We equip data-centre racks and need a 10 m active copper cable: twinax with an SFP+ plug fixed at each end, linking switch and server ports at 10 Gb/s.
Technicians swap these cables one-handed, in full panels, while the rack runs.

1. Volume: 50,000 cables a year.
2. Cost: no more than 20 US dollars a cable, ex works.
3. Length 10 m. Mass no more than 450 g, because our cable arms carry dozens.
4. Port to SFF-8432: plug section 13.55 x 8.55 mm, 47.5 mm from stop to nose, in a cage 14 x 8.95 mm inside. The nose needs a mouth 10.4 mm long and 11.9 mm wide, clear for a connector 5.4 mm high.
5. Card edge to SFF-8431: 9.2 x 1.0 mm, outer face 2.25 mm under the label face, edge 3.2 mm inside the nose, 20 contacts at 0.8 mm pitch.
6. The port's tongue catches a tooth 2.65 mm wide, 2.6 mm long and 0.65 mm high, its rear face 45 mm from the nose. The latched plug and its cable must hold 90 N.
7. One hand must release and remove a plug in a single movement, without tools. This may take no more than 12.5 N, even when the port pushes the plug out with 6.5 N. A brush of under 3 N must not release it.
8. Ports stand side by side at 14.25 mm pitch. Neighbouring plugs must stay undisturbed.
9. The cabinet door is 75 mm from the port faces. The cable must turn sideways within that space.
10. Each end may draw 0.5 W at most from the port's 3.3 V supply. Air is 0 to 70 °C, with no fan in the plug.
11. The shield must connect to the cage at both ends, and the gap round the plug must be closed against radio leakage. Plugging in live must be safe, and the port must be able to identify the cable.
12. Type and serial number must be readable on an unplugged end.

## Design

Positions run from the stop shoulder toward the nose (x) and from the plug's back toward its label face (z), in mm.

**What the port and the cabinet door decide**

1. **One plug for both ends.** 50,000 cables need 100,000 plugs. Identical ends halve the tooling, which serves the price. Three cases size the plug: 90 N on a latched cable, release while the port pushes with 6.5 N, and the cable's turn behind the door.

2. **Thin pairs.** I take two 28 AWG pairs (0.32 mm wire) in a 6 mm jacket. Bent to four diameters, the cable reaches 38.5 + 24 + 3 = 65.5 mm from the port. 24 AWG would ease the electronics, but its 0.51 mm wire scales the 4 mm core bundle to 6.4 and the jacket to about 8.4. The reach becomes 38.5 + 33.6 + 4.2 = 76 mm, past the door. The cable's section doubles, taking its 310 g to about 600.

3. **One two-channel repeater in each plug.** One channel drives the outgoing pair and the other equalises the incoming one. A single chip saves a package and board area. At about 0.1 A, an estimate, each end draws 0.1 x 3.3 = 0.33 W, which leaves through the metal shell into the cage. Ground contacts mate first, then supply, then signals. A small memory identifies the cable.

**Parting a shell 8.55 mm high**

4. **Seam at the card's outer face, z 6.3.** The card lies directly on the cover, so one face sets the 2.25 mm. With a seam at mid-height, the base would need ribs standing 1 mm above it to reach the card. Four pips on the base's ledges press the card up with 0.04 mm of crush.

5. **Hooks in front, screws behind.** Beside the mouth each wall is only 0.68 mm thick, too thin for a screw. Two toes on the cover wedge under hooks there, and two M1.6 screws close the head. Cast dowels with 0.03 mm of play bring the cover's window over the latch's well.

6. **Nickel-plated zinc.** Machining two shells with these pockets for every plug would not suit a 20 dollar cable. Zinc die casting gives thin conductive walls, and 100,000 a year pays for the dies.

**Letting go of a loaded tooth**

7. **The tooth sinks into the plug.** A wedge that lifts the port's tongue off a fixed tooth works against a spring I cannot choose. A swinging bail needs fingers at the head, where neighbours stand 0.45 mm apart. So a tab behind the head pulls a slider, whose cams press a sprung latch block down.

8. **A 20° cam and 3 mm of stroke.** After 0.2 mm of free travel the block sinks (3 − 0.2) x tan 20° = 1.02 mm. The 0.65 mm tooth ends 0.37 below the shell's face. When the tooth is flush, the return springs give 4.1 N and the latch springs 1.7 N. With friction of 0.15 on greased faces and 0.35 at the tooth, the pull is P = 4.1 + 0.69 x [1.7 + 0.5 x (6.5 + P)], so P = 11.5 N. A 30° cam shortens the stroke but needs about 15 N.

9. **A straight path for 90 N.** The cable's ferrule bears on a wall in the shells, and the latch block bears on the front of its well and window. The tooth's rear face is square, so the load does not press it down. Shear at the tooth's root is 90 / 4.6 mm² = 20 MPa.

10. **Side by side in the head.** From the middle outward lie the ferrule (to 3.1), the slider's arms (3.5 to 3.9) and the screws (from 4.55), within a half-width of 6.9. Only a thin strip fits between ferrule and screw, so the slider is 0.4 mm stainless spring steel.

11. **A nylon tab under the cable.** It is moulded over the slider and ends 47 mm behind the stop. Its grip falls away at 7° to pass under the boot. It is 13.9 mm wide at most.

**Closing a gap of 0.2 mm**

12. **A sprung band.** Cast ribs cannot follow a gap that varies from cage to cage. A 0.05 mm stainless band with 18 fingers can: its crowns stand about 0.4 mm beyond the shell, and the cage presses them in by about 0.2. The band sits in a seat 0.2 deep, behind a step, so that the cage's mouth cannot catch its edge. Labels lie in recesses for the same reason.

**Making**

- Base: zinc die casting with side slides for the hooks and side label's recess; then drilled, tapped and plated.
- Cover: zinc die casting in an open-and-shut die, so all its hollows open along one pull.
- Latch: zinc die casting, parted at its feet; the guide play must remain after plating.
- Slider: progressive die, cams cut in the flat, inside bend radius four thicknesses.
- Band: stamped, then formed on a multi-slide.
- Tab: PA6 V0 moulded over the slider. Boot: TPE moulded over the cable.
- Pair former: clear PC V0 with open channels.
- Springs: coiled from stainless 304 wire.
- Board: four-layer FR4, hard gold contacts, bevelled edge.
- Labels: die-cut PET, 0.1 mm thick.
- Bought: twinax, crimp ferrules, M1.6 x 6 screws with locking patch, twist ties.

**Assembly**

1. Populate and test the boards; mould the tabs on the sliders.
2. Thread both tabs on the cable.
3. Strip the ends, fold back the braid, crimp the ferrules and mould the boots behind them.
4. Solder the pairs to the board and glue on the former.
5. Lay board, ferrule and boot flange in the base.
6. Add the latch and return springs, then the greased latch.
7. Bring the tab forward over the boot and swing the slider's arms down into their slots.
8. Hook in the cover at the nose, shut it and drive the screws.
9. Spring the band on from the back.
10. Write the memory, test, label, coil and tie.

**Check against the brief**

1. Volume: not shown yet. Every plug piece suits tooling for 100,000 a year, but the output of tools and assembly line must be worked out.
2. Cost: not costed. Identical plugs, cast shells and one repeater chip an end serve it. Cable, pieces, chips and assembly must be priced against the 20 dollars before release.
3. Length and mass: met, 10 m and about 350 g against 450. Even plugs of solid zinc, about 50 g each, would give 310 + 2 x 50 = 410 g.
4. Port: section, length and mouth met as drawn. Casting draft narrows the mouth by 0.2 toward its lower lip and leans its rear wall in by 0.1, so a mouth drawn 12.0 x 10.4 would shrink to 11.8 x 10.3. It is therefore 12.2 wide at the seam, which leaves 12.2 − 0.2 = 12.0 at the lip, 0.1 over for casting and plating, and 10.6 long, which leaves 10.5. Its height is 5.95, against the connector's 5.4. The board's shoulders lie 0.5 behind the rear wall's edge at the seam. Level with it, the 0.5 radii in their inner corners would stand 0.5 − 0.2 = 0.3 into the 10.4; now they end 0.2 clear of it, more than the board's play of 0.05. A trial with port connectors must still confirm the fit.
5. Card edge: met in size and position; the contacts are not drawn here. A card 1.1 thick would load the pips with an estimated 18 N.
6. Tooth: met, 2.65 x 2.6 x 0.65 with its rear face 47.5 − 2.5 = 45 from the nose. 90 N: to be tested. The metal is lightly stressed, but the crimp's slip load, estimated at 115 to 195 N, decides.
7. Release: 11.5 N worked, to be tested; the margin is small. It depends on grease: with friction of about 0.4 everywhere a loaded tooth locks. A port that pushes with 17 N would need about 17 N, over the limit. Still to be worked out are the pull with worn grease and the drag of contacts and band on the freed plug; if either passes 12.5 N, cam, springs or band must change. The 3 N floor is met: even without friction release takes 4.1 + 1.7 x tan 20° = 4.7 N.
8. Pitch: missed as drawn, and to be tested once narrowed. At 13.9 the widest parts stand 0.35 apart when centred, but each plug has about 0.22 of play to either side in its cage, so neighbours can touch. Before release head, screw heads and tab must come far enough below 14.25 − 2 x 0.22 = 13.8 to clear a neighbour even when both plugs stand askew in their cages. The model doesn't have this narrowing yet. The screws' holes stand only 0.5 outside the slider's grooves, so their heads cannot simply move inward: how far a plug leans in its cage has to be worked out, and head, screws and tab laid out anew to suit.
9. Door: met, 65.5 mm of the 75; the cable supplier must confirm the 24 mm bend.
10. Power and temperature: to be tested; estimated 0.33 W an end.
11. Shielding, live plugging and identification: to be tested. The board's circuit, which is not shown here, must be checked against the repeater's data sheet first. So must 10 Gb/s over 10 m, which isn't shown: the loss of the 28 AWG pairs has to lie within what the repeater can equalise. The band leaves 6.2 mm open at the latch, and the leakage there has to be worked out.
12. Marking: there is room on labels of 26.4 x 11.4 and 26.4 x 5, but the print isn't in the model yet; type and serial number must be laid out at a readable size.

design.py (build123d, millimetres) builds the pieces and their assembly, and ends with product, the parts list, where each made piece names the folder of its shop programs. Its other words: bodies: what moves as one, the first standing still; joins: how the copies of a body hold; joints: a tree, each at 0 in the pose drawn; flexible: thin and springy; stops: copies that meet at the end of a range; followers: pushed along until they touch; springs: their two ends; cables: drawn only; order: each copy with the way it comes from, and how far; show: about six seconds of the product at work; stands: false if it is held, hung or bolted down; mounted: what a wall, door or bench holds; set: formed after fitting; yearly: how many are made in a year; spec: the ratings, loads, sizes and flows of such a product; tools: tool points with their payload.

FILE: design.py
"""Active SFP+ twinax cable, 10 m, coiled and tied."""
from math import cos, degrees, radians, sin, tan

from build123d import *


# A plug's own frame: x from the stop shoulder toward the nose, z from its back toward the label face.
# SFP module, SFF-8432
WIDTH, HEIGHT, NOSE = 13.55, 8.55, 47.5
OPENING, OPENING_W = NOSE - 10.6, 12.2  # at the seam: draft leaves 10.5 and 12.0 at the lip
TOOTH_X, TOOTH_L, TOOTH_W, TOOTH_H = 2.5, 2.6, 2.65, 0.65
# Card edge, SFF-8431
CARD_T, CARD_W, CARD_EDGE, CARD_BEVEL = 1, 9.2, NOSE - 3.2, 0.3
SPLIT = HEIGHT - 2.25  # the shells part at the card's outer face
CARD_Z = SPLIT - CARD_T

# Shells
HEAD_L, HEAD_W, HEAD_BACK, HEAD_TOP = 10, 13.8, -1.9, 9.9
DRAFT, CORE_DRAFT, PLAY, RUN, GUIDE = 1, 1.5, 0.1, 0.15, 0.05  # play a side where pieces sit, where they pass, and where they are guided
SHUT, EDGE_R = 3.5, 0.6  # the lean of faces where a tool's halves shut on each other, and the shells' long edges
CRUSH = 0.04  # what the shut shells take up on ferrule and card
SEAT_L, SEAT_DEPTH = 9, 0.2  # the band lies below the shell's faces, behind a step
SEAT_W, SEAT_TOP = WIDTH - 2 * SEAT_DEPTH, HEIGHT - SEAT_DEPTH
NOSE_CHAMFER, LIP_L, LIP_H, PANEL_REAR, PANEL_FRONT = 1.6, 1.8, 2.6, 9.7, 43.5
SCREW_X, SCREW_Y, SCREW_SEAT, SEAT_D = -3.5, 5.35, 8.6, 3.5
SCREWS = [(SCREW_X, SCREW_Y), (SCREW_X, -SCREW_Y)]
SCREW_D, SCREW_L, CLEARANCE_D, TAP_DRILL, TAP_DEPTH = 1.6, 6, 1.7, 1.25, 4.6
DOWEL_X, DOWEL_D = -6.1, 1.2  # cast dowels bring the cover's window over the latch's well
DOWELS = [(DOWEL_X, SCREW_Y, SPLIT), (DOWEL_X, -SCREW_Y, SPLIT)]
WALL, FLOOR, DECK, ROOF, ROOM_W = 1, 0.9, 4.7, 7.7, 10.2
TOE_TIP, TOE_TOP, HOOK_X = OPENING + 1.3, SPLIT + 1.2, OPENING + 0.25  # the cover's toes wedge under hooks at the nose
HOOK_NOTCH = [(OPENING - 3, SPLIT), (TOE_TIP + RUN, SPLIT), (TOE_TIP + RUN, TOE_TOP),
              (HOOK_X, TOE_TOP + RUN), (HOOK_X, HEAD_TOP), (OPENING - 3, HEAD_TOP)]
LABEL_X, LABEL_L, LABEL_W, SIDE_LABEL_W, LABEL_T, LABEL_R = 23, 26.4, 11.4, 5, 0.1, 0.8
SIDE_LABEL = Pos(LABEL_X, WIDTH / 2, SPLIT) * Rot(-90 - DRAFT, 0, 0) * Pos(0, SIDE_LABEL_W / 2 + 0.4, -LABEL_T)

# Cable and boot
AXIS_Z, CABLE_D = 3.8, 6
BOOT_END, BOOT_END_D, BOOT_X, BOOT_D, NECK_X, NECK_D = -38, 7.6, -18.5, 8.2, -15, 7.4
BOOT_SLOTS, SLOT_X, SLOT_PITCH, SLOT_W, SLOT_LAND = 5, -18, 3.1, 0.8, 1.7
CABLE_X = BOOT_END - 0.5
FLANGE_X, FLANGE_T, FLANGE_W, FLANGE_BOTTOM, FLANGE_TOP = -9, 1.2, 10, -0.7, 5.1
JACKET_END, BRAID_T = -2.3, 0.25
BRAID_D = CABLE_D + 2 * BRAID_T
FERRULE_REAR, FERRULE_FRONT, FERRULE_AF, FERRULE_T, FERRULE_R = -6.9, -2.9, 6.2, 0.3, 0.7  # as crimped to a hexagon
SADDLE_Z, MOUTH_Z, FLARE = 5.9, 6.9, 0.3  # the cover's saddle on the ferrule, and the shells' mouth round the boot
CORE_D, WIRE_D, PAIR_Y, PAIR_END = 1, 0.32, 2.2, 16.5  # 28 AWG pairs
PAD_X, DRAIN_Y = PAIR_END + 1.8, PAIR_Y + 1.4  # solder pads
FORMER_X, FORMER_L, FORMER_W, FORMER_H = 15, 2, 8.8, 2.2
BOARD_REAR, BOARD_W, BOARD_SHOULDER, POST_X, POST_D = 13.8, 11.4, OPENING - 0.5, 31.5, 1.6  # the shoulders' inner radii end at the mouth
POSTS = [(POST_X, BOARD_W / 2), (POST_X, -BOARD_W / 2)]
LEDGE, PEG_D, PEG_H = CARD_Z - PLAY, 0.9, 0.7  # pegs on the posts centre the cover
PIPS = [(x, side * (BOARD_W + ROOM_W) / 4, LEDGE) for x in (PAIR_END, OPENING - 1.6) for side in (1, -1)]  # they press the card on the cover

# Latch: a block on two springs, which the slider's cams draw into the shell
LATCH_REAR, LATCH_FRONT, LATCH_W, LATCH_R = -1.3, 5.6, 3.8, 0.6
LEG_X, LEG_L, LEG_W, LEG_FOOT, CHANNEL_W, CHANNEL_TOP = 2.3, 3.4, 11.3, 2.3, 4.5, 5.8
LEG_REAR, LEG_FRONT = LEG_X - LEG_L / 2, LEG_X + LEG_L / 2
SPRING_Y, SPRING_D, SPRING_WIRE, SPRING_L, SPRING_FREE = 3.95, 2, 0.2, 3.8, 5.3
SPRINGS = [(LEG_X, SPRING_Y), (LEG_X, -SPRING_Y)]
STROKE, IDLE, CAM_ANGLE, RAMP_X, CAM_FOOT = 3, 0.2, 20, 0.9, DECK + PLAY  # the cam is flat enough to draw a loaded tooth
CAM_SLOPE = tan(radians(CAM_ANGLE))
DROP, CAM_END = (STROKE - IDLE) * CAM_SLOPE, RAMP_X + IDLE + (SPLIT - CAM_FOOT) / CAM_SLOPE

# Slider, on two springs of its own, which return it and earth it
BRIDGE_REAR, BRIDGE_FRONT = -15, -12
STRIP_T, STRIP_R, ARM_Y, ARM_LOW, ARM_TOP = 0.4, 1.6, 3.9, 5.55, ROOF - GUIDE
BRIDGE_TOP, SLIDE_W, GROOVE_W = ARM_TOP + STRIP_R + STRIP_T, 2 * (ARM_Y + PLAY), 0.8
RETURN_X, RETURN_Z, RETURN_WIRE, RETURN_L, RETURN_FREE = 4.8, 2.5, 0.25, 7.6, 9.5
RETURN_Y, PUSH_X = ARM_Y - STRIP_T / 2, RETURN_X + RETURN_L
STOP_X, ARM_TIP, OVER_SPRING = RETURN_X + STROKE, PUSH_X + 1, RETURN_Z + SPRING_D / 2 + RUN
# One arm of the slider (x, z), from its bend: runner, cam, stop, and the lug that bears on the return spring
ARM = [(BRIDGE_REAR, ARM_TOP), (BRIDGE_REAR, ARM_TOP - 0.9), (BRIDGE_FRONT, ARM_LOW), (LEG_REAR - 0.9, ARM_LOW),
       (RAMP_X - 0.4, SPLIT + (IDLE + 0.4) * CAM_SLOPE), (CAM_END, CAM_FOOT), (STOP_X, CAM_FOOT), (STOP_X, OVER_SPRING),
       (PUSH_X, OVER_SPRING), (PUSH_X, FLOOR + 0.6), (PUSH_X + 0.4, FLOOR + 0.3), (ARM_TIP, FLOOR + 0.3), (ARM_TIP, CAM_FOOT + 0.5), (CAM_END, ARM_TOP)]

# Pull tab: its legs bow in and toward the boot, then flare out and away from the cable to the grip
TAB_END, TAB_BACK, GRIP_W, TAB_R, GRIP_ANGLE, PAD_FRONT = -47, -1.2, 14.1, 3, 7, -35
BOW_X, WAIST_X, WAIST_W, WAIST_Z, BOW_R, WAIST_R = -18, -26.5, 12.6, -0.2, 30, 80
RIM_W, RIM_H, PAD_LOW, PAD_TOP, TAB_EDGE, BACK_EDGE = 1.8, 1.7, 0.25, 1.1, 0.8, 0.4
LUG_REAR, LUG_GAP, LUG_ROOT, LUG_R, SWEEP_R, LUG_LIP = -16, 5.8, 1.6, 1.2, 5, 0.8
TAB_DRAFT, TAB_LOW, TUNNEL_R = 0.6, HEAD_BACK - 2, BOOT_D / 2 + 0.5  # the way for the boot under the lugs
TAB_FRONT = SPLIT * tan(radians(TAB_DRAFT)) - HEAD_L  # the lugs meet the head at its seam

# EMI band: each finger rises to a crown, and its tip turns down to land on the shell when the cage presses it
BAND_T, BAND_R, BAND_GAP, BAND_Z = 0.05, 0.5, 6.2, HEIGHT / 2
FINGER_TIP, FINGER_CROWN, FINGER_ROOT, SLIT_END, BAND_FRONT = 0.5, 2, 4.9, 5.2, SEAT_L - 2 * PLAY
FINGER_RISE, FINGER_FALL, SLIT_W = 11, 16, 0.2
BACK_FINGERS, SIDE_FINGERS, FACE_FINGERS = (6, 1.85), (4, 1.6), (2, 1.35)  # count and width, from corner to corner
FACE_Y = (BAND_GAP + SLIT_W) / 2 + FACE_FINGERS[1]
DIMPLE_X, DIMPLE_Y, DIMPLE_D, DIMPLE_H = 6.6, 4.6, 0.7, 0.06

# Coil: every 30 degrees, the bundle's radius, its height, how far it spreads sideways, and its twist
COIL = [(105, 15, 1.0, 0), (108, 13.8, 1.05, 0), (115, 13.8, 1.3, 0), (123, 15, 1.15, 5), (124, 17, 1.0, 15), (123, 16, 1.0, 20),
        (115, 13.8, 1.45, 15), (114, 13.8, 1.5, 0), (112, 13.6, 1.35, -10), (118, 14, 1.35, -15), (113, 15.5, 1.0, -15), (107.5, 16, 1.0, -5)]
OUTER_LAY, INNER_LAY, LAY_ANGLE = 10.6, 4.4, 100  # ten turns lie round four, twisted once a lap
LAPS, COIL_START, COIL_END, CROSS_FROM, CROSS_OVER = 13, 174, 270, 305, 40
LEAD_R, LEAD_ANGLE, LEAD_RISE = 26, 60, 1.5  # the bend behind the lower plug: over four diameters
# Twist ties: place on the coil, side of the cable's loose end, side of the knot, way of the tails, and their ends (angle, lift, along)
TIE_D, TIE_BULGE = 1.5, 6.7
TIES = [(149, -25, 55, 1, [(-8, 1.5, 19), (-16, 0.5, 31)], [(14, 2, 14), (30, 0.8, 22)]),
        (296, 112, 150, -1, [(6, 4.5, 19), (10, 7.5, 33)], [(-6, 4.5, 17), (-24, 2.5, 27)])]
PLUGS = [Pos(86.5, -47.6, 31) * Rot(0, 0, 54.2) * Rot(0, 3, 0) * Rot(-4, 0, 0), Pos(-72.5, 125, HEAD_TOP) * Rot(0, 0, 31) * Rot(180, 0, 0)]
ON_FACE = (Align.CENTER, Align.CENTER, Align.MIN)


def pad(x0, x1, width, z0, z1, taper=0, r=0, y=0, edge=0, mode=Mode.ADD):
    """Adds or cuts a block that is drawn at z0 and tapers toward z1; r rounds its corners, edge its rim at z1."""
    start = Plane(((x0 + x1) / 2, y, z0), (1, 0, 0), (0, 0, z1 - z0))
    with BuildPart(mode=Mode.PRIVATE) as block:
        with BuildSketch(start):
            RectangleRounded(x1 - x0, width, r) if r else Rectangle(x1 - x0, width)
        extrude(amount=abs(z1 - z0))
        if taper:
            draft(block.faces().sort_by(Axis.Z)[1:-1], start, taper)
        if edge:
            rim = block.edges().group_by(Axis.Z)[-1 if z1 > z0 else 0]
            fillet(rim if r else rim.filter_by(Axis.X), edge)
    add(block.part, mode=mode)


def across(points, width, y=0, mode=Mode.ADD):
    """Adds or cuts a side profile (x, z), width wide about y."""
    with BuildSketch(Plane.XZ.offset(-y)) as side:
        Polygon(*points, align=None)
    extrude(side.sketch, width / 2, both=True, mode=mode)


def rod(x0, x1, d, mode=Mode.ADD):
    """Adds or cuts a round on the cable's axis."""
    with Locations(((x0 + x1) / 2, 0, AXIS_Z)):
        Cylinder(d / 2, x1 - x0, rotation=(0, 90, 0), mode=mode)


def cradle(x0, x1, d, flare=0, y=0, z=AXIS_Z, side=1, mode=Mode.SUBTRACT):
    """Cuts a round-bottomed slot with drafted sides, open toward the cover (side -1: the base); flare widens it at x0."""
    ends = []
    for x, r in ((x0, d / 2 + flare), (x1, d / 2)):
        with BuildSketch(Plane((x, y, z), (0, side, 0), (1, 0, 0)), mode=Mode.PRIVATE) as end:
            with BuildLine():
                bottom = CenterArc((0, 0), r, 180 + CORE_DRAFT, 180 - 2 * CORE_DRAFT)
                Polyline(bottom @ 1, bottom @ 1 + (bottom % 1) * 4, bottom @ 0 - (bottom % 0) * 4, bottom @ 0)
            make_face()
        ends.append(end.sketch.face())
    loft(ends, mode=mode) if flare else extrude(ends[0], x1 - x0, (1, 0, 0), mode=mode)


def crimp(depth=0, reach=0, mode=Mode.ADD, z=AXIS_Z):
    """Adds or cuts the ferrule's hexagon, or the one that lies depth inside it; reach lengthens it at each end."""
    with BuildSketch(Plane.YZ.offset(FERRULE_REAR - reach)) as section:
        with Locations((0, z)):
            RegularPolygon(FERRULE_AF / 2 - depth, 6, major_radius=False, rotation=30)
        fillet(section.vertices(), FERRULE_R - depth)
    extrude(section.sketch, FERRULE_FRONT - FERRULE_REAR + 2 * reach, mode=mode)


def dimples(z, way, mode, grow=0):
    """Adds or cuts the band's two dimples on a face at z."""
    with Locations(*[Plane((DIMPLE_X, s * DIMPLE_Y, z), z_dir=(0, 0, way)) for s in (1, -1)]):
        Cone(DIMPLE_D / 2 + DIMPLE_H + grow, DIMPLE_D / 2 + grow, DIMPLE_H, align=ON_FACE, mode=mode)


def base_outside():
    with BuildPart() as outside:
        pad(SEAT_L, NOSE, WIDTH, SPLIT, 0, DRAFT, edge=EDGE_R)
        pad(-1, SEAT_L + 1, SEAT_W, SPLIT, SEAT_DEPTH, DRAFT, edge=EDGE_R)  # the band's seat
        pad(-HEAD_L, 0, HEAD_W, SPLIT, HEAD_BACK, DRAFT, 0.5, edge=0.2)
        across([(NOSE - NOSE_CHAMFER, 0), (NOSE, 0), (NOSE, NOSE_CHAMFER)], HEAD_W, mode=Mode.SUBTRACT)
        for x, side, z in ((NOSE, 1, 0), (-HEAD_L, -1, HEAD_BACK)):  # both open ends lean, and the tab's heel stands clear
            across([(x, SPLIT), (x, z), (x - side * (SPLIT - z) * tan(radians(SHUT)), z)], HEAD_W, mode=Mode.SUBTRACT)
        pad(PANEL_REAR, PANEL_FRONT, LABEL_W, 0, LABEL_T, r=LABEL_R, mode=Mode.SUBTRACT)
        with BuildSketch(SIDE_LABEL * Pos(0, -1, 0)):  # the side label's recess runs out at the seam
            RectangleRounded(LABEL_L + 2 * PLAY, SIDE_LABEL_W + 2 + 2 * PLAY, LABEL_R + PLAY)
        extrude(amount=2 * LABEL_T, mode=Mode.SUBTRACT)
        dimples(SEAT_DEPTH, 1, Mode.SUBTRACT, PLAY)
    return outside.part


def base_casting():
    with BuildPart() as base:
        add(base_outside())
        # skirts beside the card, each with a hook for the cover
        pad(OPENING, NOSE, WIDTH, SPLIT, HEIGHT, DRAFT)
        across(HOOK_NOTCH, HEAD_W, mode=Mode.SUBTRACT)
        pad(OPENING, NOSE + 1, OPENING_W, SPLIT, HEIGHT, -DRAFT, mode=Mode.SUBTRACT)
        pad(OPENING, NOSE + 1, OPENING_W, SPLIT, LIP_H, CORE_DRAFT, mode=Mode.SUBTRACT)
        pad(OPENING, NOSE - LIP_L, OPENING_W, SPLIT, FLOOR, CORE_DRAFT, edge=0.4, mode=Mode.SUBTRACT)
        # room for the chips, ledges and posts for the board
        pad(BOARD_REAR, OPENING - WALL, ROOM_W, SPLIT, FLOOR, CORE_DRAFT, 0.8, edge=0.4, mode=Mode.SUBTRACT)
        pad(BOARD_REAR - 0.3, OPENING + 1, BOARD_W + 2 * PLAY, LEDGE, SPLIT, mode=Mode.SUBTRACT)
        pad(OPENING - 2, OPENING + 1, CARD_W, LEDGE - 0.2, SPLIT, mode=Mode.SUBTRACT)
        with Locations(*[(x, y, LEDGE) for x, y in POSTS]):
            Cylinder(POST_D / 2, SPLIT - LEDGE, align=ON_FACE)
        with Locations(*[(POST_X, side * ((OPENING_W - PEG_D) / 2 - PLAY), SPLIT) for side in (1, -1)]):
            Cone(PEG_D / 2, PEG_D / 2 - 0.05, PEG_H, align=ON_FACE)
        with Locations(*PIPS):
            Cone(0.15, 0.05, PLAY + CRUSH, align=ON_FACE)
        with Locations(*DOWELS):
            Cone(DOWEL_D / 2, DOWEL_D / 2 - 0.1, PEG_H, align=ON_FACE)
        # well for the latch, pegs for its springs, way for the slider and the pairs
        pad(LEG_REAR - PLAY, LEG_FRONT + PLAY, LEG_W + 2 * RUN, SPLIT, FLOOR, 0.5, 0.4, edge=0.3, mode=Mode.SUBTRACT)  # the draft leaves GUIDE at the feet
        pad(-HEAD_L, LEG_X, SLIDE_W, ARM_LOW - PLAY, SPLIT, -DRAFT, mode=Mode.SUBTRACT)
        pad(LEG_REAR - 0.7, LEG_X, SLIDE_W + 2 * PLAY, ARM_LOW - 3 * PLAY, SPLIT, -DRAFT, mode=Mode.SUBTRACT)  # relief for the cams at the end of the stroke
        pad(LEG_X, BOARD_REAR + 1, SLIDE_W + 2 * PLAY, DECK, SPLIT, -DRAFT, mode=Mode.SUBTRACT)
        pad(JACKET_END, LEG_X, CHANNEL_W, SPLIT, FLOOR, CORE_DRAFT, mode=Mode.SUBTRACT)
        pad(FERRULE_FRONT - 2 * PLAY, LEG_REAR - WALL - 0.4, BRAID_D + 2 * PLAY, SPLIT, FLANGE_BOTTOM, CORE_DRAFT, mode=Mode.SUBTRACT)
        with Locations(*[(x, y, FLOOR) for x, y in SPRINGS]):
            Cone(0.7, 0.6, 0.8, align=ON_FACE)
        # troughs for the return springs, slotted for the slider's lugs; their rear wall ends the stroke
        pad(LEG_X, BOARD_REAR + 1, CHANNEL_W, RETURN_Z + 0.6, SPLIT, -DRAFT, mode=Mode.SUBTRACT)
        pad(RETURN_X, BOARD_REAR + 1, 2 * RETURN_Y, RETURN_Z + 0.6, SPLIT, mode=Mode.SUBTRACT)
        pad(LEG_X, BOARD_REAR + 2, CHANNEL_W - 0.8, DECK, FLOOR, CORE_DRAFT, edge=0.4, mode=Mode.SUBTRACT)
        for y in (RETURN_Y, -RETURN_Y):
            cradle(RETURN_X, PUSH_X + 0.2, SPRING_D + 2 * PLAY, y=y, z=RETURN_Z)
            pad(PUSH_X - STROKE - 0.3, BOARD_REAR + 1, GROOVE_W, FLOOR, SPLIT, -DRAFT, y=y, mode=Mode.SUBTRACT)
        # seats for the boot and the ferrule; the wall between them takes the cable's pull
        cradle(-HEAD_L, FLANGE_X + PLAY, NECK_D, FLARE)
        pad(FLANGE_X - GUIDE, FLANGE_X + FLANGE_T + 2 * PLAY, FLANGE_W + 0.4, SPLIT, FLANGE_BOTTOM - PLAY, DRAFT, 0.4, mode=Mode.SUBTRACT)
        cradle(FLANGE_X + PLAY, FERRULE_REAR, CABLE_D + PLAY)
        crimp(reach=CRUSH, mode=Mode.SUBTRACT)
        pad(FERRULE_REAR - CRUSH, FERRULE_FRONT + CRUSH, FERRULE_AF, AXIS_Z - 1.3, SPLIT, -DRAFT, mode=Mode.SUBTRACT)
    return base.part


def make_base():
    with BuildPart() as base:
        add(base_casting())
        with Locations(*[(x, y, SPLIT) for x, y in SCREWS]):
            Hole(TAP_DRILL / 2)
            Hole(SCREW_D / 2, TAP_DEPTH)
    return base.part


def cover_room():
    """The hollow under the cover, and the window that guides the latch over the cover's whole depth."""
    with BuildPart() as room:
        pad(BOARD_REAR, OPENING - WALL, ROOM_W, SPLIT, ROOF, CORE_DRAFT, 0.6)
        pad(POST_X - 1, POST_X + 3, OPENING_W, SPLIT, SPLIT + PEG_H + 2 * PLAY, CORE_DRAFT)
        pad(OPENING - 2, OPENING, CARD_W, SPLIT, SPLIT + 0.2)
        pad(LATCH_FRONT + 1.2, BOARD_REAR + 1, SLIDE_W + 4 * PLAY, SPLIT, ROOF, CORE_DRAFT)
        pad(LEG_REAR - RUN, LEG_FRONT + RUN, 2 * RETURN_Y, SPLIT, ROOF, CORE_DRAFT)
        pad(LATCH_REAR - GUIDE, LATCH_FRONT + GUIDE, LATCH_W + 2 * PLAY, SPLIT, HEAD_TOP, DRAFT, LATCH_R)
        for side in (1, -1):
            pad(-HEAD_L, BOARD_REAR, GROOVE_W, ROOF, SPLIT, -CORE_DRAFT, y=side * (SLIDE_W - GROOVE_W) / 2)
        with Locations(*DOWELS):
            Cone(DOWEL_D / 2 + 0.03, DOWEL_D / 2 - 0.07, PEG_H + 2 * PLAY, align=ON_FACE)
        pad(-HEAD_L, FLANGE_X + FLANGE_T + PLAY, 2 * RETURN_Y, SPLIT, MOUTH_Z)
        cradle(-HEAD_L, FLANGE_X + FLANGE_T + PLAY, NECK_D, FLARE, side=-1, mode=Mode.ADD)
        rod(FLANGE_X, FERRULE_REAR, CABLE_D + PLAY)
        crimp(reach=CRUSH, z=AXIS_Z - CRUSH)
        rod(FERRULE_FRONT, JACKET_END + 2 * PLAY, BRAID_D + PLAY)
        split(bisect_by=Plane.XY.offset(SADDLE_Z))
    return room.part

def make_cover():
    with BuildPart() as cover:
        pad(SEAT_L, OPENING, WIDTH, SPLIT, HEIGHT, DRAFT, edge=EDGE_R)
        pad(-1, SEAT_L + 1, SEAT_W, SPLIT, SEAT_TOP, DRAFT, edge=EDGE_R)  # the band's seat
        pad(-1, SEAT_L + 1, BAND_GAP - 0.6, SEAT_TOP, HEIGHT)
        pad(-HEAD_L, 0, HEAD_W, SPLIT, HEAD_TOP, DRAFT, 0.5, edge=0.2)
        for side in (1, -1):  # toes
            pad(OPENING - 1, TOE_TIP, (WIDTH - OPENING_W) / 2 - 0.05, SPLIT, TOE_TOP, y=side * (WIDTH + OPENING_W) / 4)
        pad(FERRULE_REAR, FERRULE_FRONT, SLIDE_W - 2 * GROOVE_W - PLAY, SPLIT, SADDLE_Z, CORE_DRAFT)  # saddle
        add(cover_room(), mode=Mode.SUBTRACT)
        pad(LABEL_X - LABEL_L / 2 - PLAY, LABEL_X + LABEL_L / 2 + PLAY, LABEL_W + 2 * PLAY, HEIGHT - LABEL_T, HEIGHT, r=LABEL_R + PLAY, mode=Mode.SUBTRACT)
        dimples(SEAT_TOP, -1, Mode.SUBTRACT, PLAY)
        with Locations(*[(x, y, SCREW_SEAT) for x, y in SCREWS]):
            Hole(CLEARANCE_D / 2)
            Cylinder(SEAT_D / 2, HEAD_TOP - SCREW_SEAT, align=ON_FACE, mode=Mode.SUBTRACT)
        for x, y in SCREWS:  # the screws' seats are open to the side
            pad(x - SEAT_D / 2, x + SEAT_D / 2, 2, SCREW_SEAT, HEAD_TOP, y=y + y / SCREW_Y, mode=Mode.SUBTRACT)
    return cover.part


def latch_room():
    """Spring pockets and the way for the pairs."""
    with BuildPart() as room:
        pad(LATCH_REAR - 1, LATCH_FRONT + 1, CHANNEL_W, LEG_FOOT, CHANNEL_TOP, SHUT)
        with Locations(*[(x, y, LEG_FOOT) for x, y in SPRINGS]):
            Cone(SPRING_D / 2 + 0.12, SPRING_D / 2 + 0.04, FLOOR + SPRING_L - LEG_FOOT, align=ON_FACE)
    return room.part


def make_latch():
    with BuildPart() as latch:
        pad(LEG_REAR, LEG_FRONT, LEG_W, LEG_FOOT, SPLIT, DRAFT, 0.4)  # the legs stop against the cover
        across([(RAMP_X, SPLIT), (LEG_FRONT, SPLIT), (LEG_FRONT, SPLIT - (LEG_FRONT - RAMP_X) * CAM_SLOPE)], SLIDE_W + 4 * PLAY, mode=Mode.SUBTRACT)
        pad(LEG_REAR + PLAY, LEG_FRONT - PLAY, SLIDE_W - 2 * GROOVE_W, DECK, ROOF - 0.4, DRAFT)
        pad(LATCH_REAR, LATCH_FRONT, LATCH_W, CHANNEL_TOP, HEIGHT, DRAFT, LATCH_R, edge=RUN)
        pad(LATCH_REAR + PLAY, -PLAY, LATCH_W - 0.5, ROOF, HEAD_TOP - PLAY, 3, 0.3)  # heel, in the head's notch
        add(latch_room(), mode=Mode.SUBTRACT)
        with BuildPart():  # latch tooth, SFF-8432
            tip = TOOTH_X + TOOTH_L
            with BuildSketch(Plane.XY.offset(HEIGHT)):
                Polygon((TOOTH_X, -TOOTH_W / 2), (TOOTH_X + 0.4, -TOOTH_W / 2), (tip, -0.3), (tip, 0.3),
                        (TOOTH_X + 0.4, TOOTH_W / 2), (TOOTH_X, TOOTH_W / 2), align=None)
            extrude(amount=TOOTH_H)
            across([(tip, HEIGHT), (tip, HEIGHT + TOOTH_H), (tip - 1.4, HEIGHT + TOOTH_H)], LATCH_W, mode=Mode.SUBTRACT)
    return latch.part


def make_spring(wire=SPRING_WIRE, length=SPRING_L):
    """As fitted."""
    with BuildPart() as spring:
        with BuildSketch():
            Circle(SPRING_D / 2)
            Circle(SPRING_D / 2 - wire, mode=Mode.SUBTRACT)
        extrude(amount=length)
    return spring.part


def make_return_spring():
    return make_spring(RETURN_WIRE, RETURN_L)


def make_slider():
    with BuildPart() as slider:
        with BuildSketch(Plane.XZ.offset(ARM_Y)):
            Polygon(*ARM, align=None)
            fillet(vertices().sort_by_distance(ARM[0])[1:], STRIP_T / 2)
        extrude(amount=-STRIP_T)
        mirror(about=Plane.XZ)
        with BuildSketch(Plane.YZ.offset(BRIDGE_REAR)):
            with Locations((0, ARM_TOP)):
                SlotOverall(2 * ARM_Y, 2 * (STRIP_R + STRIP_T))
                SlotOverall(2 * (ARM_Y - STRIP_T), 2 * STRIP_R, mode=Mode.SUBTRACT)
            split(bisect_by=Plane.ZX.offset(ARM_TOP))
        extrude(amount=BRIDGE_FRONT - BRIDGE_REAR)
    return slider.part


def rounded(*corners):
    """Draws a polygon through corners (x, y, radius)."""
    Polygon(*[corner[:2] for corner in corners], align=None)
    for x, y, r in corners:
        if r:
            fillet(vertices().sort_by_distance((x, y))[0], r)


def tab_plan(front, inset, top, taper):
    """The tab's outline, or the one that lies inset within it, drawn at z = 0 and tapered upward."""
    half = [(front, HEAD_W / 2, 0 if inset else LUG_R), (BOW_X, HEAD_W / 2, BOW_R), (WAIST_X, WAIST_W / 2, WAIST_R), (TAB_END + inset, GRIP_W / 2, TAB_R - inset)]
    with BuildPart() as plan:
        with BuildSketch(Plane.XY.offset(TAB_LOW)):
            rounded(*[(x, inset - y, r) for x, y, r in half], *[(x, y - inset, r) for x, y, r in reversed(half)])
        extrude(amount=top - TAB_LOW)
        if taper:
            draft(plan.faces().sort_by(Axis.Z)[1:-1], Plane.XY, taper)
    return plan.part


def on_grip(x, lift=0):
    """The height of the grip's back at x, or of what lies lift above it."""
    return WAIST_Z + lift - (WAIST_X - x) * tan(radians(GRIP_ANGLE))


def tab_back(reach=3):
    """What lies behind the tab's bowed back, and reach beyond it."""
    end, low = TAB_END - reach, on_grip(TAB_END - reach) - reach
    with BuildPart() as back:
        with BuildSketch(Plane.XZ):
            rounded((reach, low, 0), (reach, TAB_BACK, 0), (BOW_X, TAB_BACK, BOW_R), (WAIST_X, WAIST_Z, BOW_R), (end, on_grip(end), 0), (end, low, 0))
        extrude(amount=GRIP_W / 2 + reach, both=True)
    return back.part


def tab_room():
    """The window between the legs, roofed over the boot under the lugs."""
    with BuildPart() as room:
        add(tab_plan(2 * ARM_TIP, RIM_W, AXIS_Z + TUNNEL_R, SHUT))
        split(bisect_by=Plane((PAD_FRONT, 0, 0), z_dir=(cos(radians(SHUT)), 0, -sin(radians(SHUT)))))
        for side in (1, -1):
            split(bisect_by=Plane((0, 0, AXIS_Z), z_dir=(0, side, 1)).offset(TUNNEL_R), keep=Keep.BOTTOM)
    return room.part


def tab_side():
    """Seen from the side, two lugs sweep down into the legs."""
    front, end = 2 * ARM_TIP, TAB_END - 1
    with BuildPart() as side:
        with BuildSketch(Plane.XZ):
            rounded((front, TAB_LOW, 0), (front, HEAD_TOP, 0), (LUG_REAR + 0.3, HEAD_TOP, LUG_R), (LUG_REAR - 0.3, LUG_ROOT, SWEEP_R),
                    (WAIST_X, on_grip(WAIST_X, RIM_H), WAIST_R), (end, on_grip(end, RIM_H), 0), (end, TAB_LOW, 0))
        extrude(amount=GRIP_W, both=True)
    return side.part


def tab_outside():
    with BuildPart() as tab:
        add(tab_plan(TAB_FRONT, 0, HEAD_TOP + 1, TAB_DRAFT))
        add(tab_side(), mode=Mode.INTERSECT)
        fillet([e for e in tab.edges() if e.bounding_box().min.Z > HEAD_BACK and abs(e.center().Y) > 1], TAB_EDGE)
        add(tab_back(), mode=Mode.SUBTRACT)
        fillet(tab.edges(Select.NEW), BACK_EDGE)
        pad(LUG_REAR - 2, 0, LUG_GAP, AXIS_Z, HEAD_TOP, mode=Mode.SUBTRACT)
        for side in (1, -1):  # lips key the lugs under the bridge
            pad(BRIDGE_REAR, BRIDGE_FRONT, 2 * LUG_LIP, AXIS_Z, BRIDGE_TOP - STRIP_T, y=side * LUG_GAP / 2)
        add(tab_room(), mode=Mode.SUBTRACT)
        with BuildPart(mode=Mode.SUBTRACT):  # the grip is dished on both faces
            add(tab_plan(0, RIM_W, AXIS_Z, 0))
            split(bisect_by=Plane.YZ.offset(PAD_FRONT + PLAY), keep=Keep.BOTTOM)
            across([(x, on_grip(x, lift)) for x, lift in ((TAB_END, PAD_LOW), (0, PAD_LOW), (0, PAD_TOP), (TAB_END, PAD_TOP))], GRIP_W, mode=Mode.SUBTRACT)
    return tab.part


def make_tab():
    with BuildPart() as tab:
        add(tab_outside())
        add(make_slider(), mode=Mode.SUBTRACT)
    return tab.part


def row(count, pitch, middle=0):
    return [middle + (k - (count - 1) / 2) * pitch for k in range(count)]


def fingers(count, width, middle=0):
    """Where a row of fingers stands."""
    return row(count, width + SLIT_W, middle)


def band_finger(width):
    """A finger on a face at z = 0: it rises to a crown that presses on the cage, and its tip turns down."""
    crown = (FINGER_ROOT - FINGER_CROWN) * tan(radians(FINGER_RISE))
    tip = crown - (FINGER_CROWN - FINGER_TIP) * tan(radians(FINGER_FALL))
    with BuildPart() as finger:
        with BuildSketch(Plane.XZ):
            with BuildLine():
                FilletPolyline((SLIT_END + PLAY, 0), (FINGER_ROOT, 0), (FINGER_CROWN, crown), (FINGER_TIP, tip), radius=BAND_R + BAND_T)
                offset(amount=BAND_T, side=Side.RIGHT)
            make_face()
        extrude(amount=width / 2, both=True)
    return finger.part


def make_band():
    back, side, face = [band_finger(width) for _, width in (BACK_FINGERS, SIDE_FINGERS, FACE_FINGERS)]
    with BuildPart() as band:
        with BuildSketch(Plane.YZ.offset(SLIT_END)):
            with Locations((0, BAND_Z)):
                RectangleRounded(SEAT_W + 2 * BAND_T, SEAT_TOP - SEAT_DEPTH + 2 * BAND_T, BAND_R + BAND_T)
                RectangleRounded(SEAT_W, SEAT_TOP - SEAT_DEPTH, BAND_R, mode=Mode.SUBTRACT)
            with Locations((0, SEAT_TOP)):
                Rectangle(BAND_GAP, 1, mode=Mode.SUBTRACT)
        extrude(amount=BAND_FRONT - SLIT_END)
        with Locations(*[Pos(0, y, SEAT_DEPTH) * Rot(180, 0, 0) for y in fingers(*BACK_FINGERS)]):
            add(back)
        with Locations(*[Pos(0, s * SEAT_W / 2, z) * Rot(-s * 90, 0, 0) for s in (1, -1) for z in fingers(*SIDE_FINGERS, BAND_Z)]):
            add(side)
        with Locations(*[(0, s * y, SEAT_TOP) for s in (1, -1) for y in fingers(*FACE_FINGERS, FACE_Y)]):
            add(face)
        for z, way in ((SEAT_DEPTH, 1), (SEAT_TOP, -1)):
            dimples(z, way, Mode.ADD)
            dimples(z - way * BAND_T, way, Mode.SUBTRACT)
    return band.part


def board_outline():
    with BuildSketch() as outline:
        half = [(BOARD_REAR, BOARD_W / 2), (BOARD_SHOULDER, BOARD_W / 2), (BOARD_SHOULDER, CARD_W / 2), (CARD_EDGE, CARD_W / 2)]
        Polygon(*half, *[(x, -y) for x, y in reversed(half)], align=None)
        fillet(outline.vertices(), 0.5)
        with Locations(*POSTS):
            Circle(POST_D / 2 + GUIDE, mode=Mode.SUBTRACT)
    return outline.sketch


def make_board():
    """The bare board, repeater up: in the plug it lies turned over."""
    with BuildPart() as board:
        add(board_outline())
        extrude(amount=CARD_T)
        for z, lean in ((0, CARD_BEVEL), (CARD_T, -CARD_BEVEL)):
            across([(CARD_EDGE - CARD_BEVEL, z), (CARD_EDGE, z), (CARD_EDGE, z + lean)], BOARD_W, mode=Mode.SUBTRACT)
    return board.part


def former_room():
    with BuildPart() as room:
        with BuildSketch(Plane.YZ):
            with Locations((PAIR_Y, 0), (-PAIR_Y, 0)):
                RectangleRounded(2 * CORE_D, 2 * CORE_D, CORE_D / 2)
        extrude(amount=FORMER_L, both=True)
    return room.part


def make_former():
    """Glued on the pairs and the board, it keeps strain off the solder."""
    with BuildPart() as former:
        pad(-FORMER_L / 2, FORMER_L / 2, FORMER_W, 0, FORMER_H, DRAFT, 0.4)
        add(former_room(), mode=Mode.SUBTRACT)
    return former.part


def make_boot():
    with BuildPart() as boot:
        with BuildSketch(Plane.XY.offset(AXIS_Z)):
            Polygon((BOOT_END, 0), (FLANGE_X, 0), (FLANGE_X, NECK_D / 2), (NECK_X, NECK_D / 2), (BOOT_X, BOOT_D / 2),
                    (BOOT_END, BOOT_END_D / 2), align=None)
            fillet(vertices().group_by(Axis.X)[0].sort_by(Axis.Y)[-1], 0.5)
        revolve(axis=Axis((0, 0, AXIS_Z), (1, 0, 0)))
        for k in range(BOOT_SLOTS):  # slots above and below, and at the sides, by turns
            with Locations(Pos(SLOT_X - k * SLOT_PITCH, 0, AXIS_Z) * Rot(90 * k, 0, 0)):
                with Locations((0, 0, SLOT_LAND + BOOT_D / 2), (0, 0, -SLOT_LAND - BOOT_D / 2)):
                    Box(SLOT_W, BOOT_D, BOOT_D, mode=Mode.SUBTRACT)
        pad(FLANGE_X, FLANGE_X + FLANGE_T, FLANGE_W, AXIS_Z, FLANGE_BOTTOM, DRAFT)
        pad(FLANGE_X, FLANGE_X + FLANGE_T, FLANGE_W, AXIS_Z, FLANGE_TOP, DRAFT)
        rod(FLANGE_X, FLANGE_X + FLANGE_T, NECK_D)
        rod(BOOT_END, 0, CABLE_D, Mode.SUBTRACT)
    return boot.part


def make_label(width=LABEL_W):
    with BuildPart() as label:
        pad(-LABEL_L / 2, LABEL_L / 2, width, 0, LABEL_T, r=LABEL_R)
    return label.part


def make_side_label():
    return make_label(SIDE_LABEL_W)


def make_screw():
    """ISO 7045, cross recess."""
    with BuildPart() as screw:
        Cylinder(SCREW_D, 1.3, align=ON_FACE)
        fillet(screw.edges().sort_by(Axis.Z)[-1], 0.65)
        with Locations((0, 0, -SCREW_L)):
            Cylinder(SCREW_D / 2, SCREW_L, align=ON_FACE)
        with BuildSketch(Plane.XY.offset(1.3)):
            Rectangle(1.7, 0.45)
            Rectangle(0.45, 1.7)
        extrude(amount=-0.8, mode=Mode.SUBTRACT)
    return screw.part


def make_cable_end():
    """The straight end of the cable's jacket, within boot and head, as the ferrule squeezes it."""
    with BuildPart() as end:
        rod(CABLE_X, FERRULE_REAR, CABLE_D)
        crimp(FERRULE_T + BRAID_T, BRAID_T)
        rod(FERRULE_FRONT + BRAID_T, JACKET_END, CABLE_D)
    return end.part


def make_braid():
    """The braid, folded back over the jacket; it swells ahead of the ferrule."""
    with BuildPart() as braid:
        crimp(FERRULE_T)
        rod(FERRULE_FRONT, JACKET_END, BRAID_D)
        add(make_cable_end(), mode=Mode.SUBTRACT)
    return braid.part


def make_ferrule():
    """Crimped on the braid, it closes the shield all round and anchors the cable."""
    with BuildPart() as ferrule:
        crimp()
        crimp(FERRULE_T, mode=Mode.SUBTRACT)
    return ferrule.part


def make_pairs():
    """Both foil-wrapped pairs, which fan out in a long S, with their conductors and drains bared."""
    on_board, on_pad, side_by_side = CARD_Z - CORE_D / 2, CARD_Z - WIRE_D / 2, CORE_D + 0.01
    fan = [(t, 2 * t * t if t < 0.5 else 1 - 2 * (1 - t) ** 2) for t in row(7, 1 / 6, 0.5)]
    fan = [(LATCH_FRONT + t * (BOARD_REAR - LATCH_FRONT), side_by_side + s * (PAIR_Y - side_by_side), AXIS_Z + s * (on_board - AXIS_Z)) for t, s in fan]
    with BuildPart() as pairs:
        for place in ((JACKET_END, side_by_side, AXIS_Z), *fan, (PAIR_END, PAIR_Y, on_board)):
            with BuildSketch(Plane(place, (0, 1, 0), (1, 0, 0))):
                SlotOverall(2 * CORE_D, CORE_D)
        loft(ruled=True)
        wires = [[(PAIR_END - 0.2, y, on_board), (PAD_X - 0.8, y, on_pad), (PAD_X + 0.7, y, on_pad)] for y in row(2, CORE_D, PAIR_Y)]
        drain = [(PAIR_END - 0.45, PAIR_Y + 0.75, on_board), (PAIR_END, DRAIN_Y, on_board), (PAD_X - 0.8, DRAIN_Y, on_pad), (PAD_X + 0.7, DRAIN_Y, on_pad)]
        for wire in (*wires, drain):
            for place in wire:
                with BuildSketch(Plane(place, (0, 1, 0), (1, 0, 0))):
                    Circle(WIRE_D / 2)
            loft(ruled=True)
        mirror(about=Plane.XZ)
        with BuildSketch(Plane((JACKET_END, 0, AXIS_Z), (0, 1, 0), (1, 0, 0))):  # the end of the foil round both
            SlotOverall(4 * CORE_D + 2 * PLAY, CORE_D + 2 * PLAY)
        extrude(amount=0.6)
    return pairs.part


def at(plug, *point):
    return (plug * Pos(*point)).position


def way(plug, *direction):
    return at(plug, *direction) - plug.position


def bundle(angle):
    """The row of COIL at any angle, on a smooth curve through the rows."""
    k, t = divmod(angle / 30, 1)
    rows = [COIL[int(k + i) % len(COIL)] for i in (-1, 0, 1, 2)]
    return [b + t * (c - a + t * (2 * a - 5 * b + 4 * c - d + t * (3 * (b - c) + d - a))) / 2 for a, b, c, d in zip(*rows)]


def strand(angle):
    """A point of the cable's middle line. Once a lap each turn crosses to the next one's place in the bundle."""
    swing = 27 * sin(radians(2 * (angle - CROSS_FROM - 2.5 * CROSS_OVER)))  # the inner turns swing under the free place
    places = [(OUTER_LAY, 36 * k) for k in range(5)] + [(INNER_LAY, 117 + swing - 90 * k) for k in range(4)] + [(OUTER_LAY, 36 * k - 180) for k in range(6)]
    lap = int(angle - COIL_START) // 360
    (r0, a0), (r1, a1) = places[lap:lap + 2]
    wait = sum(lap < k for k in (4, 5, 8, 9))
    t = min(max((angle - 360 * lap - CROSS_FROM) / CROSS_OVER - wait, 0), 1)
    t = t * t * (3 - 2 * t)
    radius, height, spread, twist = bundle(angle)
    lay, turn = r0 + t * (r1 - r0), radians(a0 + t * (a1 - a0) + LAY_ANGLE + twist - angle)
    radius += spread * lay * cos(turn)
    return radius * cos(radians(angle)), radius * sin(radians(angle)), height + lay * sin(turn)


def beside(angle, r, side, along=0):
    """A point r off the bundle's middle."""
    angle += degrees(along / bundle(angle)[0])
    radius, height, spread, _ = bundle(angle)
    return at(Rot(0, 0, angle), radius + (r + (spread - 1) * OUTER_LAY) * cos(radians(side)), 0, height + r * sin(radians(side)))


def run(points, start=None, end=None):
    """The way of a cord through points, with its heading at each."""
    legs = [Vector(b) - Vector(a) for a, b in zip(points, points[1:])]
    ways = [start or legs[0], *[a / a.length ** 2 + b / b.length ** 2 for a, b in zip(legs, legs[1:])], end or legs[-1]]
    return [["cable", [round(v, 2) for v in point], [round(v, 3) for v in heading.normalized()]] for point, heading in zip(points, ways)]

def cable_run():
    """From one boot, under the first tie, round the coil and under the second tie to the other boot."""
    lead = [at(PLUGS[1], CABLE_X - LEAD_R * sin(radians(a)), LEAD_R * (1 - cos(radians(a))), AXIS_Z - LEAD_RISE * (a / LEAD_ANGLE) ** 2)
            for a in (0, LEAD_ANGLE / 2, LEAD_ANGLE)]
    turned = way(PLUGS[1], -cos(radians(LEAD_ANGLE)), sin(radians(LEAD_ANGLE)), -2 * LEAD_RISE / (LEAD_R * radians(LEAD_ANGLE)))
    first, last = [beside(angle, OUTER_LAY + CABLE_D + PLAY, loose) for angle, loose, *_ in TIES]
    laid = map(strand, range(COIL_START, COIL_END + 360 * LAPS + 1, 12))
    return run(lead, way(PLUGS[1], -1, 0, 0), turned)[:-1] + run([lead[-1], first, *laid, last, at(PLUGS[0], CABLE_X, 0, AXIS_Z)], turned, way(PLUGS[0], 1, 0, 0))


def tie_points(angle, loose, knot, along, tail, other_tail):
    """Two turns round the bundle; the ends are twisted together."""
    def point(a, lift, y):
        bulge = TIE_BULGE * max(cos(radians(knot + a - loose)), 0) ** 4
        return beside(angle, OUTER_LAY + (CABLE_D + TIE_D) / 2 + lift + bulge, knot + a, along * y)
    one, other = [[(3.2 * s * cos(radians(a)), 2.8 + s * sin(radians(a)), 3 + a / 50) for a in range(0, 361, 60)] for s in (1, -1)]
    turns = [(a, 0, (a - 360) / 200) for a in range(45, 691, 15)]
    return [point(*p) for p in [*tail[::-1], *one[::-1], (11, 2.2, 0.4), (26, 0.6, -1.6), *turns, (706, 1, 1.8), *other, *other_tail]]


if __name__ == "__main__":
    base, cover, latch, spring, slider, tab, band = make_base(), make_cover(), make_latch(), make_spring(), make_slider(), make_tab(), make_band()
    board, former, boot, label, side_label, screw = make_board(), make_former(), make_boot(), make_label(), make_side_label(), make_screw()
    cable_end, braid, ferrule, pairs, return_spring = make_cable_end(), make_braid(), make_ferrule(), make_pairs(), make_return_spring()
    over = Rot(180, 0, 0)
    assembly = Compound(children=[
        *[plug * cable_end for plug in PLUGS],  # Cable end
        *[plug * braid for plug in PLUGS],  # Cable braid
        *[plug * pairs for plug in PLUGS],  # Cable pairs
        *[plug * ferrule for plug in PLUGS],  # Ferrule
        *[plug * boot for plug in PLUGS],  # Boot
        *[plug * Pos(0, 0, SPLIT) * over * board for plug in PLUGS],  # Paddle board
        *[plug * Pos(FORMER_X, 0, CARD_Z) * over * former for plug in PLUGS],  # Pair former
        *[plug * base for plug in PLUGS],  # Base shell
        *[plug * Pos(x, y, FLOOR) * spring for plug in PLUGS for x, y in SPRINGS],  # Latch spring
        *[plug * Pos(RETURN_X, y, RETURN_Z) * Rot(0, 90, 0) * return_spring for plug in PLUGS for y in (RETURN_Y, -RETURN_Y)],  # Return spring
        *[plug * latch for plug in PLUGS],  # Latch
        *[plug * slider for plug in PLUGS],  # Release slider
        *[plug * tab for plug in PLUGS],  # Pull tab
        *[plug * cover for plug in PLUGS],  # Cover shell
        *[plug * Pos(x, y, SCREW_SEAT) * screw for plug in PLUGS for x, y in SCREWS],  # Screw
        *[plug * band for plug in PLUGS],  # EMI spring band
        *[plug * Pos(LABEL_X, 0, HEIGHT - LABEL_T) * label for plug in PLUGS],  # Label
        *[plug * SIDE_LABEL * side_label for plug in PLUGS],  # Side label
    ])


def steps(n, plug):
    """How plug n goes together on its end of the cable."""
    def put(names, *direction, travel=15, **more):
        return {"put": names, "from": way(plug, *direction), "travel": travel, **more}

    def one(*names):
        return [f"{name}-{n}" for name in names]

    def two(name):
        return [f"{name}-{2 * n - 1}", f"{name}-{2 * n}"]

    def swing(x, z, angle):
        return {"at": at(plug, x, 0, z), "axis": way(plug, 0, 1, 0), "angle": angle}
    return [{"group": f"plug {n}", "steps": [
        {"put": one("Cable end", "Cable braid", "Cable pairs")}, put(one("Ferrule"), -1, 0, 0, travel=40),
        put(one("Boot"), -1, 0, 0, travel=35),  # moulded in place
        put(one("Paddle board"), 0, 0, 1), put(one("Pair former"), 0, 0, -1), put(one("Base shell"), 0, 0, -1),
        put(two("Latch spring"), 0, 0, 1), put(two("Return spring"), 0, 0, 1),
        put(one("Latch"), 0, 0, 1),  # with grease on its ramps and legs, in the cover's window and in the slider's grooves
        # The tab is moulded on the slider, and both are threaded on the cable before the boot is moulded
        {"group": f"release {n}", "steps": [{"put": one("Release slider")}, put(one("Pull tab"), 0, 0, -1)]},
        {"put": [f"@release {n}"], "turn": swing(PAD_FRONT, RETURN_Z, -7), "path": [way(plug, -60, 0, 0)]},
        {"put": one("Cover shell"), "turn": swing(TOE_TIP, SPLIT, 5.5), "path": [way(plug, -1.5, 0, 0), way(plug, 0, 0, 12)]},
        put(two("Screw"), 0, 0, 1), put(one("EMI spring band"), 0, 0, -1),  # the band is sprung open by 3.5 a side, and shuts in its seat
        put(one("Label"), 0, 0, 1), put(one("Side label"), 0, 1, 0)]},
        put([f"@plug {n}"], 1, 0, 0.08, travel=20)]  # the cable is never parted: the plug is built on it before it is coiled


ENDS = list(enumerate(PLUGS, 1))
TWINAX = "twinax cable 10 m, 2 pairs 28 AWG, 100 ohm, 6 mm PVC jacket"
product = {
    "name": "Active SFP+ twinax cable, 10 m",
    "yearly": 50000,
    "pieces": {
        "Base shell": {"folder": "base_shell", "material": "zinc", "finish": "nickel",
                       "threads": [{"male": False, "d": SCREW_D, "pitch": 0.35, "from": [x, y, SPLIT], "to": [x, y, SPLIT - TAP_DEPTH]} for x, y in SCREWS]},
        "Cover shell": {"folder": "cover_shell", "material": "zinc", "finish": "nickel"},
        "Latch": {"folder": "latch", "material": "zinc", "finish": "nickel"},
        "Latch spring": {"folder": "latch_spring", "material": "stainless steel 304", "finish": "stainless steel"},
        "Return spring": {"folder": "return_spring", "material": "stainless steel 304", "finish": "stainless steel"},
        "Release slider": {"folder": "release_slider", "material": "stainless spring steel 301", "finish": "stainless steel"},
        "Pull tab": {"folder": "pull_tab", "material": "PA6 V0", "finish": "#f8683f plastic"},
        "EMI spring band": {"folder": "emi_band", "material": "stainless spring steel 301", "finish": "stainless steel", "flexible": True},
        "Paddle board": {"folder": "paddle_board", "material": "FR4", "finish": "#1f7a4a plastic"},
        "Pair former": {"folder": "pair_former", "material": "PC V0", "finish": "clear"},
        "Boot": {"folder": "boot", "material": "TPE", "finish": "black rubber"},
        "Label": {"folder": "label", "material": "PET", "finish": "white plastic"},
        "Side label": {"folder": "side_label", "material": "PET", "finish": "white plastic"},
        "Screw": {"bought": "ISO7045 M1.6x6", "finish": "nickel"},  # with a locking patch
        "Ferrule": {"bought": "hex crimp ferrule 7.2 x 6.6 x 4, nickel-plated brass", "material": "brass C260", "finish": "nickel", "grams": 0.2, "set": True},
        # One bought length of cable from the reel: these are its stripped ends, and its coil runs between them
        "Cable end": {"bought": TWINAX, "material": "PVC", "finish": "black rubber", "grams": 1.1},
        "Cable braid": {"bought": TWINAX, "material": "copper", "finish": "copper", "grams": 0.2},
        "Cable pairs": {"bought": TWINAX, "material": "copper", "finish": "#6fb4dc plastic", "grams": 0.15}},
    "bodies": {"cable": [f"Base shell-{n}" for n, _ in ENDS], **{f"tab {n}": [f"Pull tab-{n}", f"Release slider-{n}"] for n, _ in ENDS},
               **{f"latch {n}": [f"Latch-{n}"] for n, _ in ENDS}},
    "joins": [[f"{a}-{n}", f"{b}-{n}", how] for n, _ in ENDS for a, b, how in (
        ("Boot", "Cable end", "overmould"), ("Pull tab", "Release slider", "overmould"), ("Cable pairs", "Paddle board", "solder"),
        ("Ferrule", "Cable braid", "crimp"), ("Pair former", "Paddle board", "glue"), ("Pair former", "Cable pairs", "glue"),
        ("EMI spring band", "Base shell", "snap"), ("EMI spring band", "Cover shell", "snap"),
        ("Label", "Cover shell", "glue"), ("Side label", "Base shell", "glue"))],
    "joints": [joint for n, plug in ENDS for joint in (
        {"name": f"pull {n}", "type": "slide", "on": "cable", "moves": f"tab {n}", "at": at(plug, SCREW_X, 0, ARM_LOW), "axis": way(plug, -1, 0, 0), "range": [0, STROKE]},
        {"name": f"tooth {n}", "type": "slide", "on": "cable", "moves": f"latch {n}", "at": at(plug, LEG_X, 0, DECK), "axis": way(plug, 0, 0, -1), "range": [0, DROP]})],
    "stops": [{"joint": f"{joint} {n}", "at": end, "between": [f"{a}-{n}", f"{b}-{n}"]} for n, _ in ENDS for joint, end, a, b in (
        ("pull", 0, "Pull tab", "Base shell"), ("pull", STROKE, "Release slider", "Base shell"), ("tooth", 0, "Latch", "Cover shell"))],
    "followers": [{"joint": f"tooth {n}", "between": [f"Latch-{n}", f"Release slider-{n}"], "toward": -1} for n, _ in ENDS],
    "springs": [spring for n, plug in ENDS for k, side in enumerate((1, -1), 2 * n - 1) for spring in (
        {"copy": f"Latch spring-{k}", "from": ["cable", at(plug, LEG_X, side * SPRING_Y, FLOOR)], "to": [f"latch {n}", at(plug, LEG_X, side * SPRING_Y, FLOOR + SPRING_L)]},
        {"copy": f"Return spring-{k}", "from": ["cable", at(plug, RETURN_X, side * RETURN_Y, RETURN_Z)], "to": [f"tab {n}", at(plug, PUSH_X, side * RETURN_Y, RETURN_Z)]})],
    "cables": [{"d": CABLE_D, "finish": "black rubber", "through": cable_run()},  # the bought twinax, 10 m and 310 g, from boot to boot
               *[{"d": TIE_D, "finish": "black plastic", "through": run(tie_points(*tie))} for tie in TIES]],  # two bought twist ties of coated wire, 270 long
    "order": [step for end in ENDS for step in steps(*end)],
    "show": [{"move": {"pull 1": STROKE}, "seconds": 1}, {"move": {"pull 1": 0}, "seconds": 0.6}, {"move": {"pull 2": STROKE}, "seconds": 1}, {"move": {"pull 2": 0}, "seconds": 0.6},
             {"move": {"pull 1": STROKE, "pull 2": STROKE}, "seconds": 1.5}, {"move": {"pull 1": 0, "pull 2": 0}, "seconds": 1}],
    "stands": False, "mounted": [f"Base shell-{n}" for n, _ in ENDS],  # in service it hangs between two ports, whose cages hold the shells
    "spec": {"mates": [[f"Base shell-{n}", "SFP module"] for n, _ in ENDS],
             "swap": {"pull": way(PLUGS[0], -1, 0, 0), "grip": "Pull tab-1", "release": "pull 1", "tools": False},
             "work": [{"drive": f"pull {n}", "by": "finger", "out": f"tooth {n}", "travel": DROP} for n, _ in ENDS],
             "loads": [{"on": "Latch-1", "newtons": 90, "way": way(PLUGS[0], 1, 0, 0), "at": at(PLUGS[0], TOOTH_X, 0, HEIGHT + TOOTH_H / 2)},
                       {"on": "Ferrule-1", "newtons": 90, "way": way(PLUGS[0], -1, 0, 0)}, {"joint": "pull 1", "newtons": 12.5}],
             "volts": 3.3, "watts": 1.0, "grams": 350}}
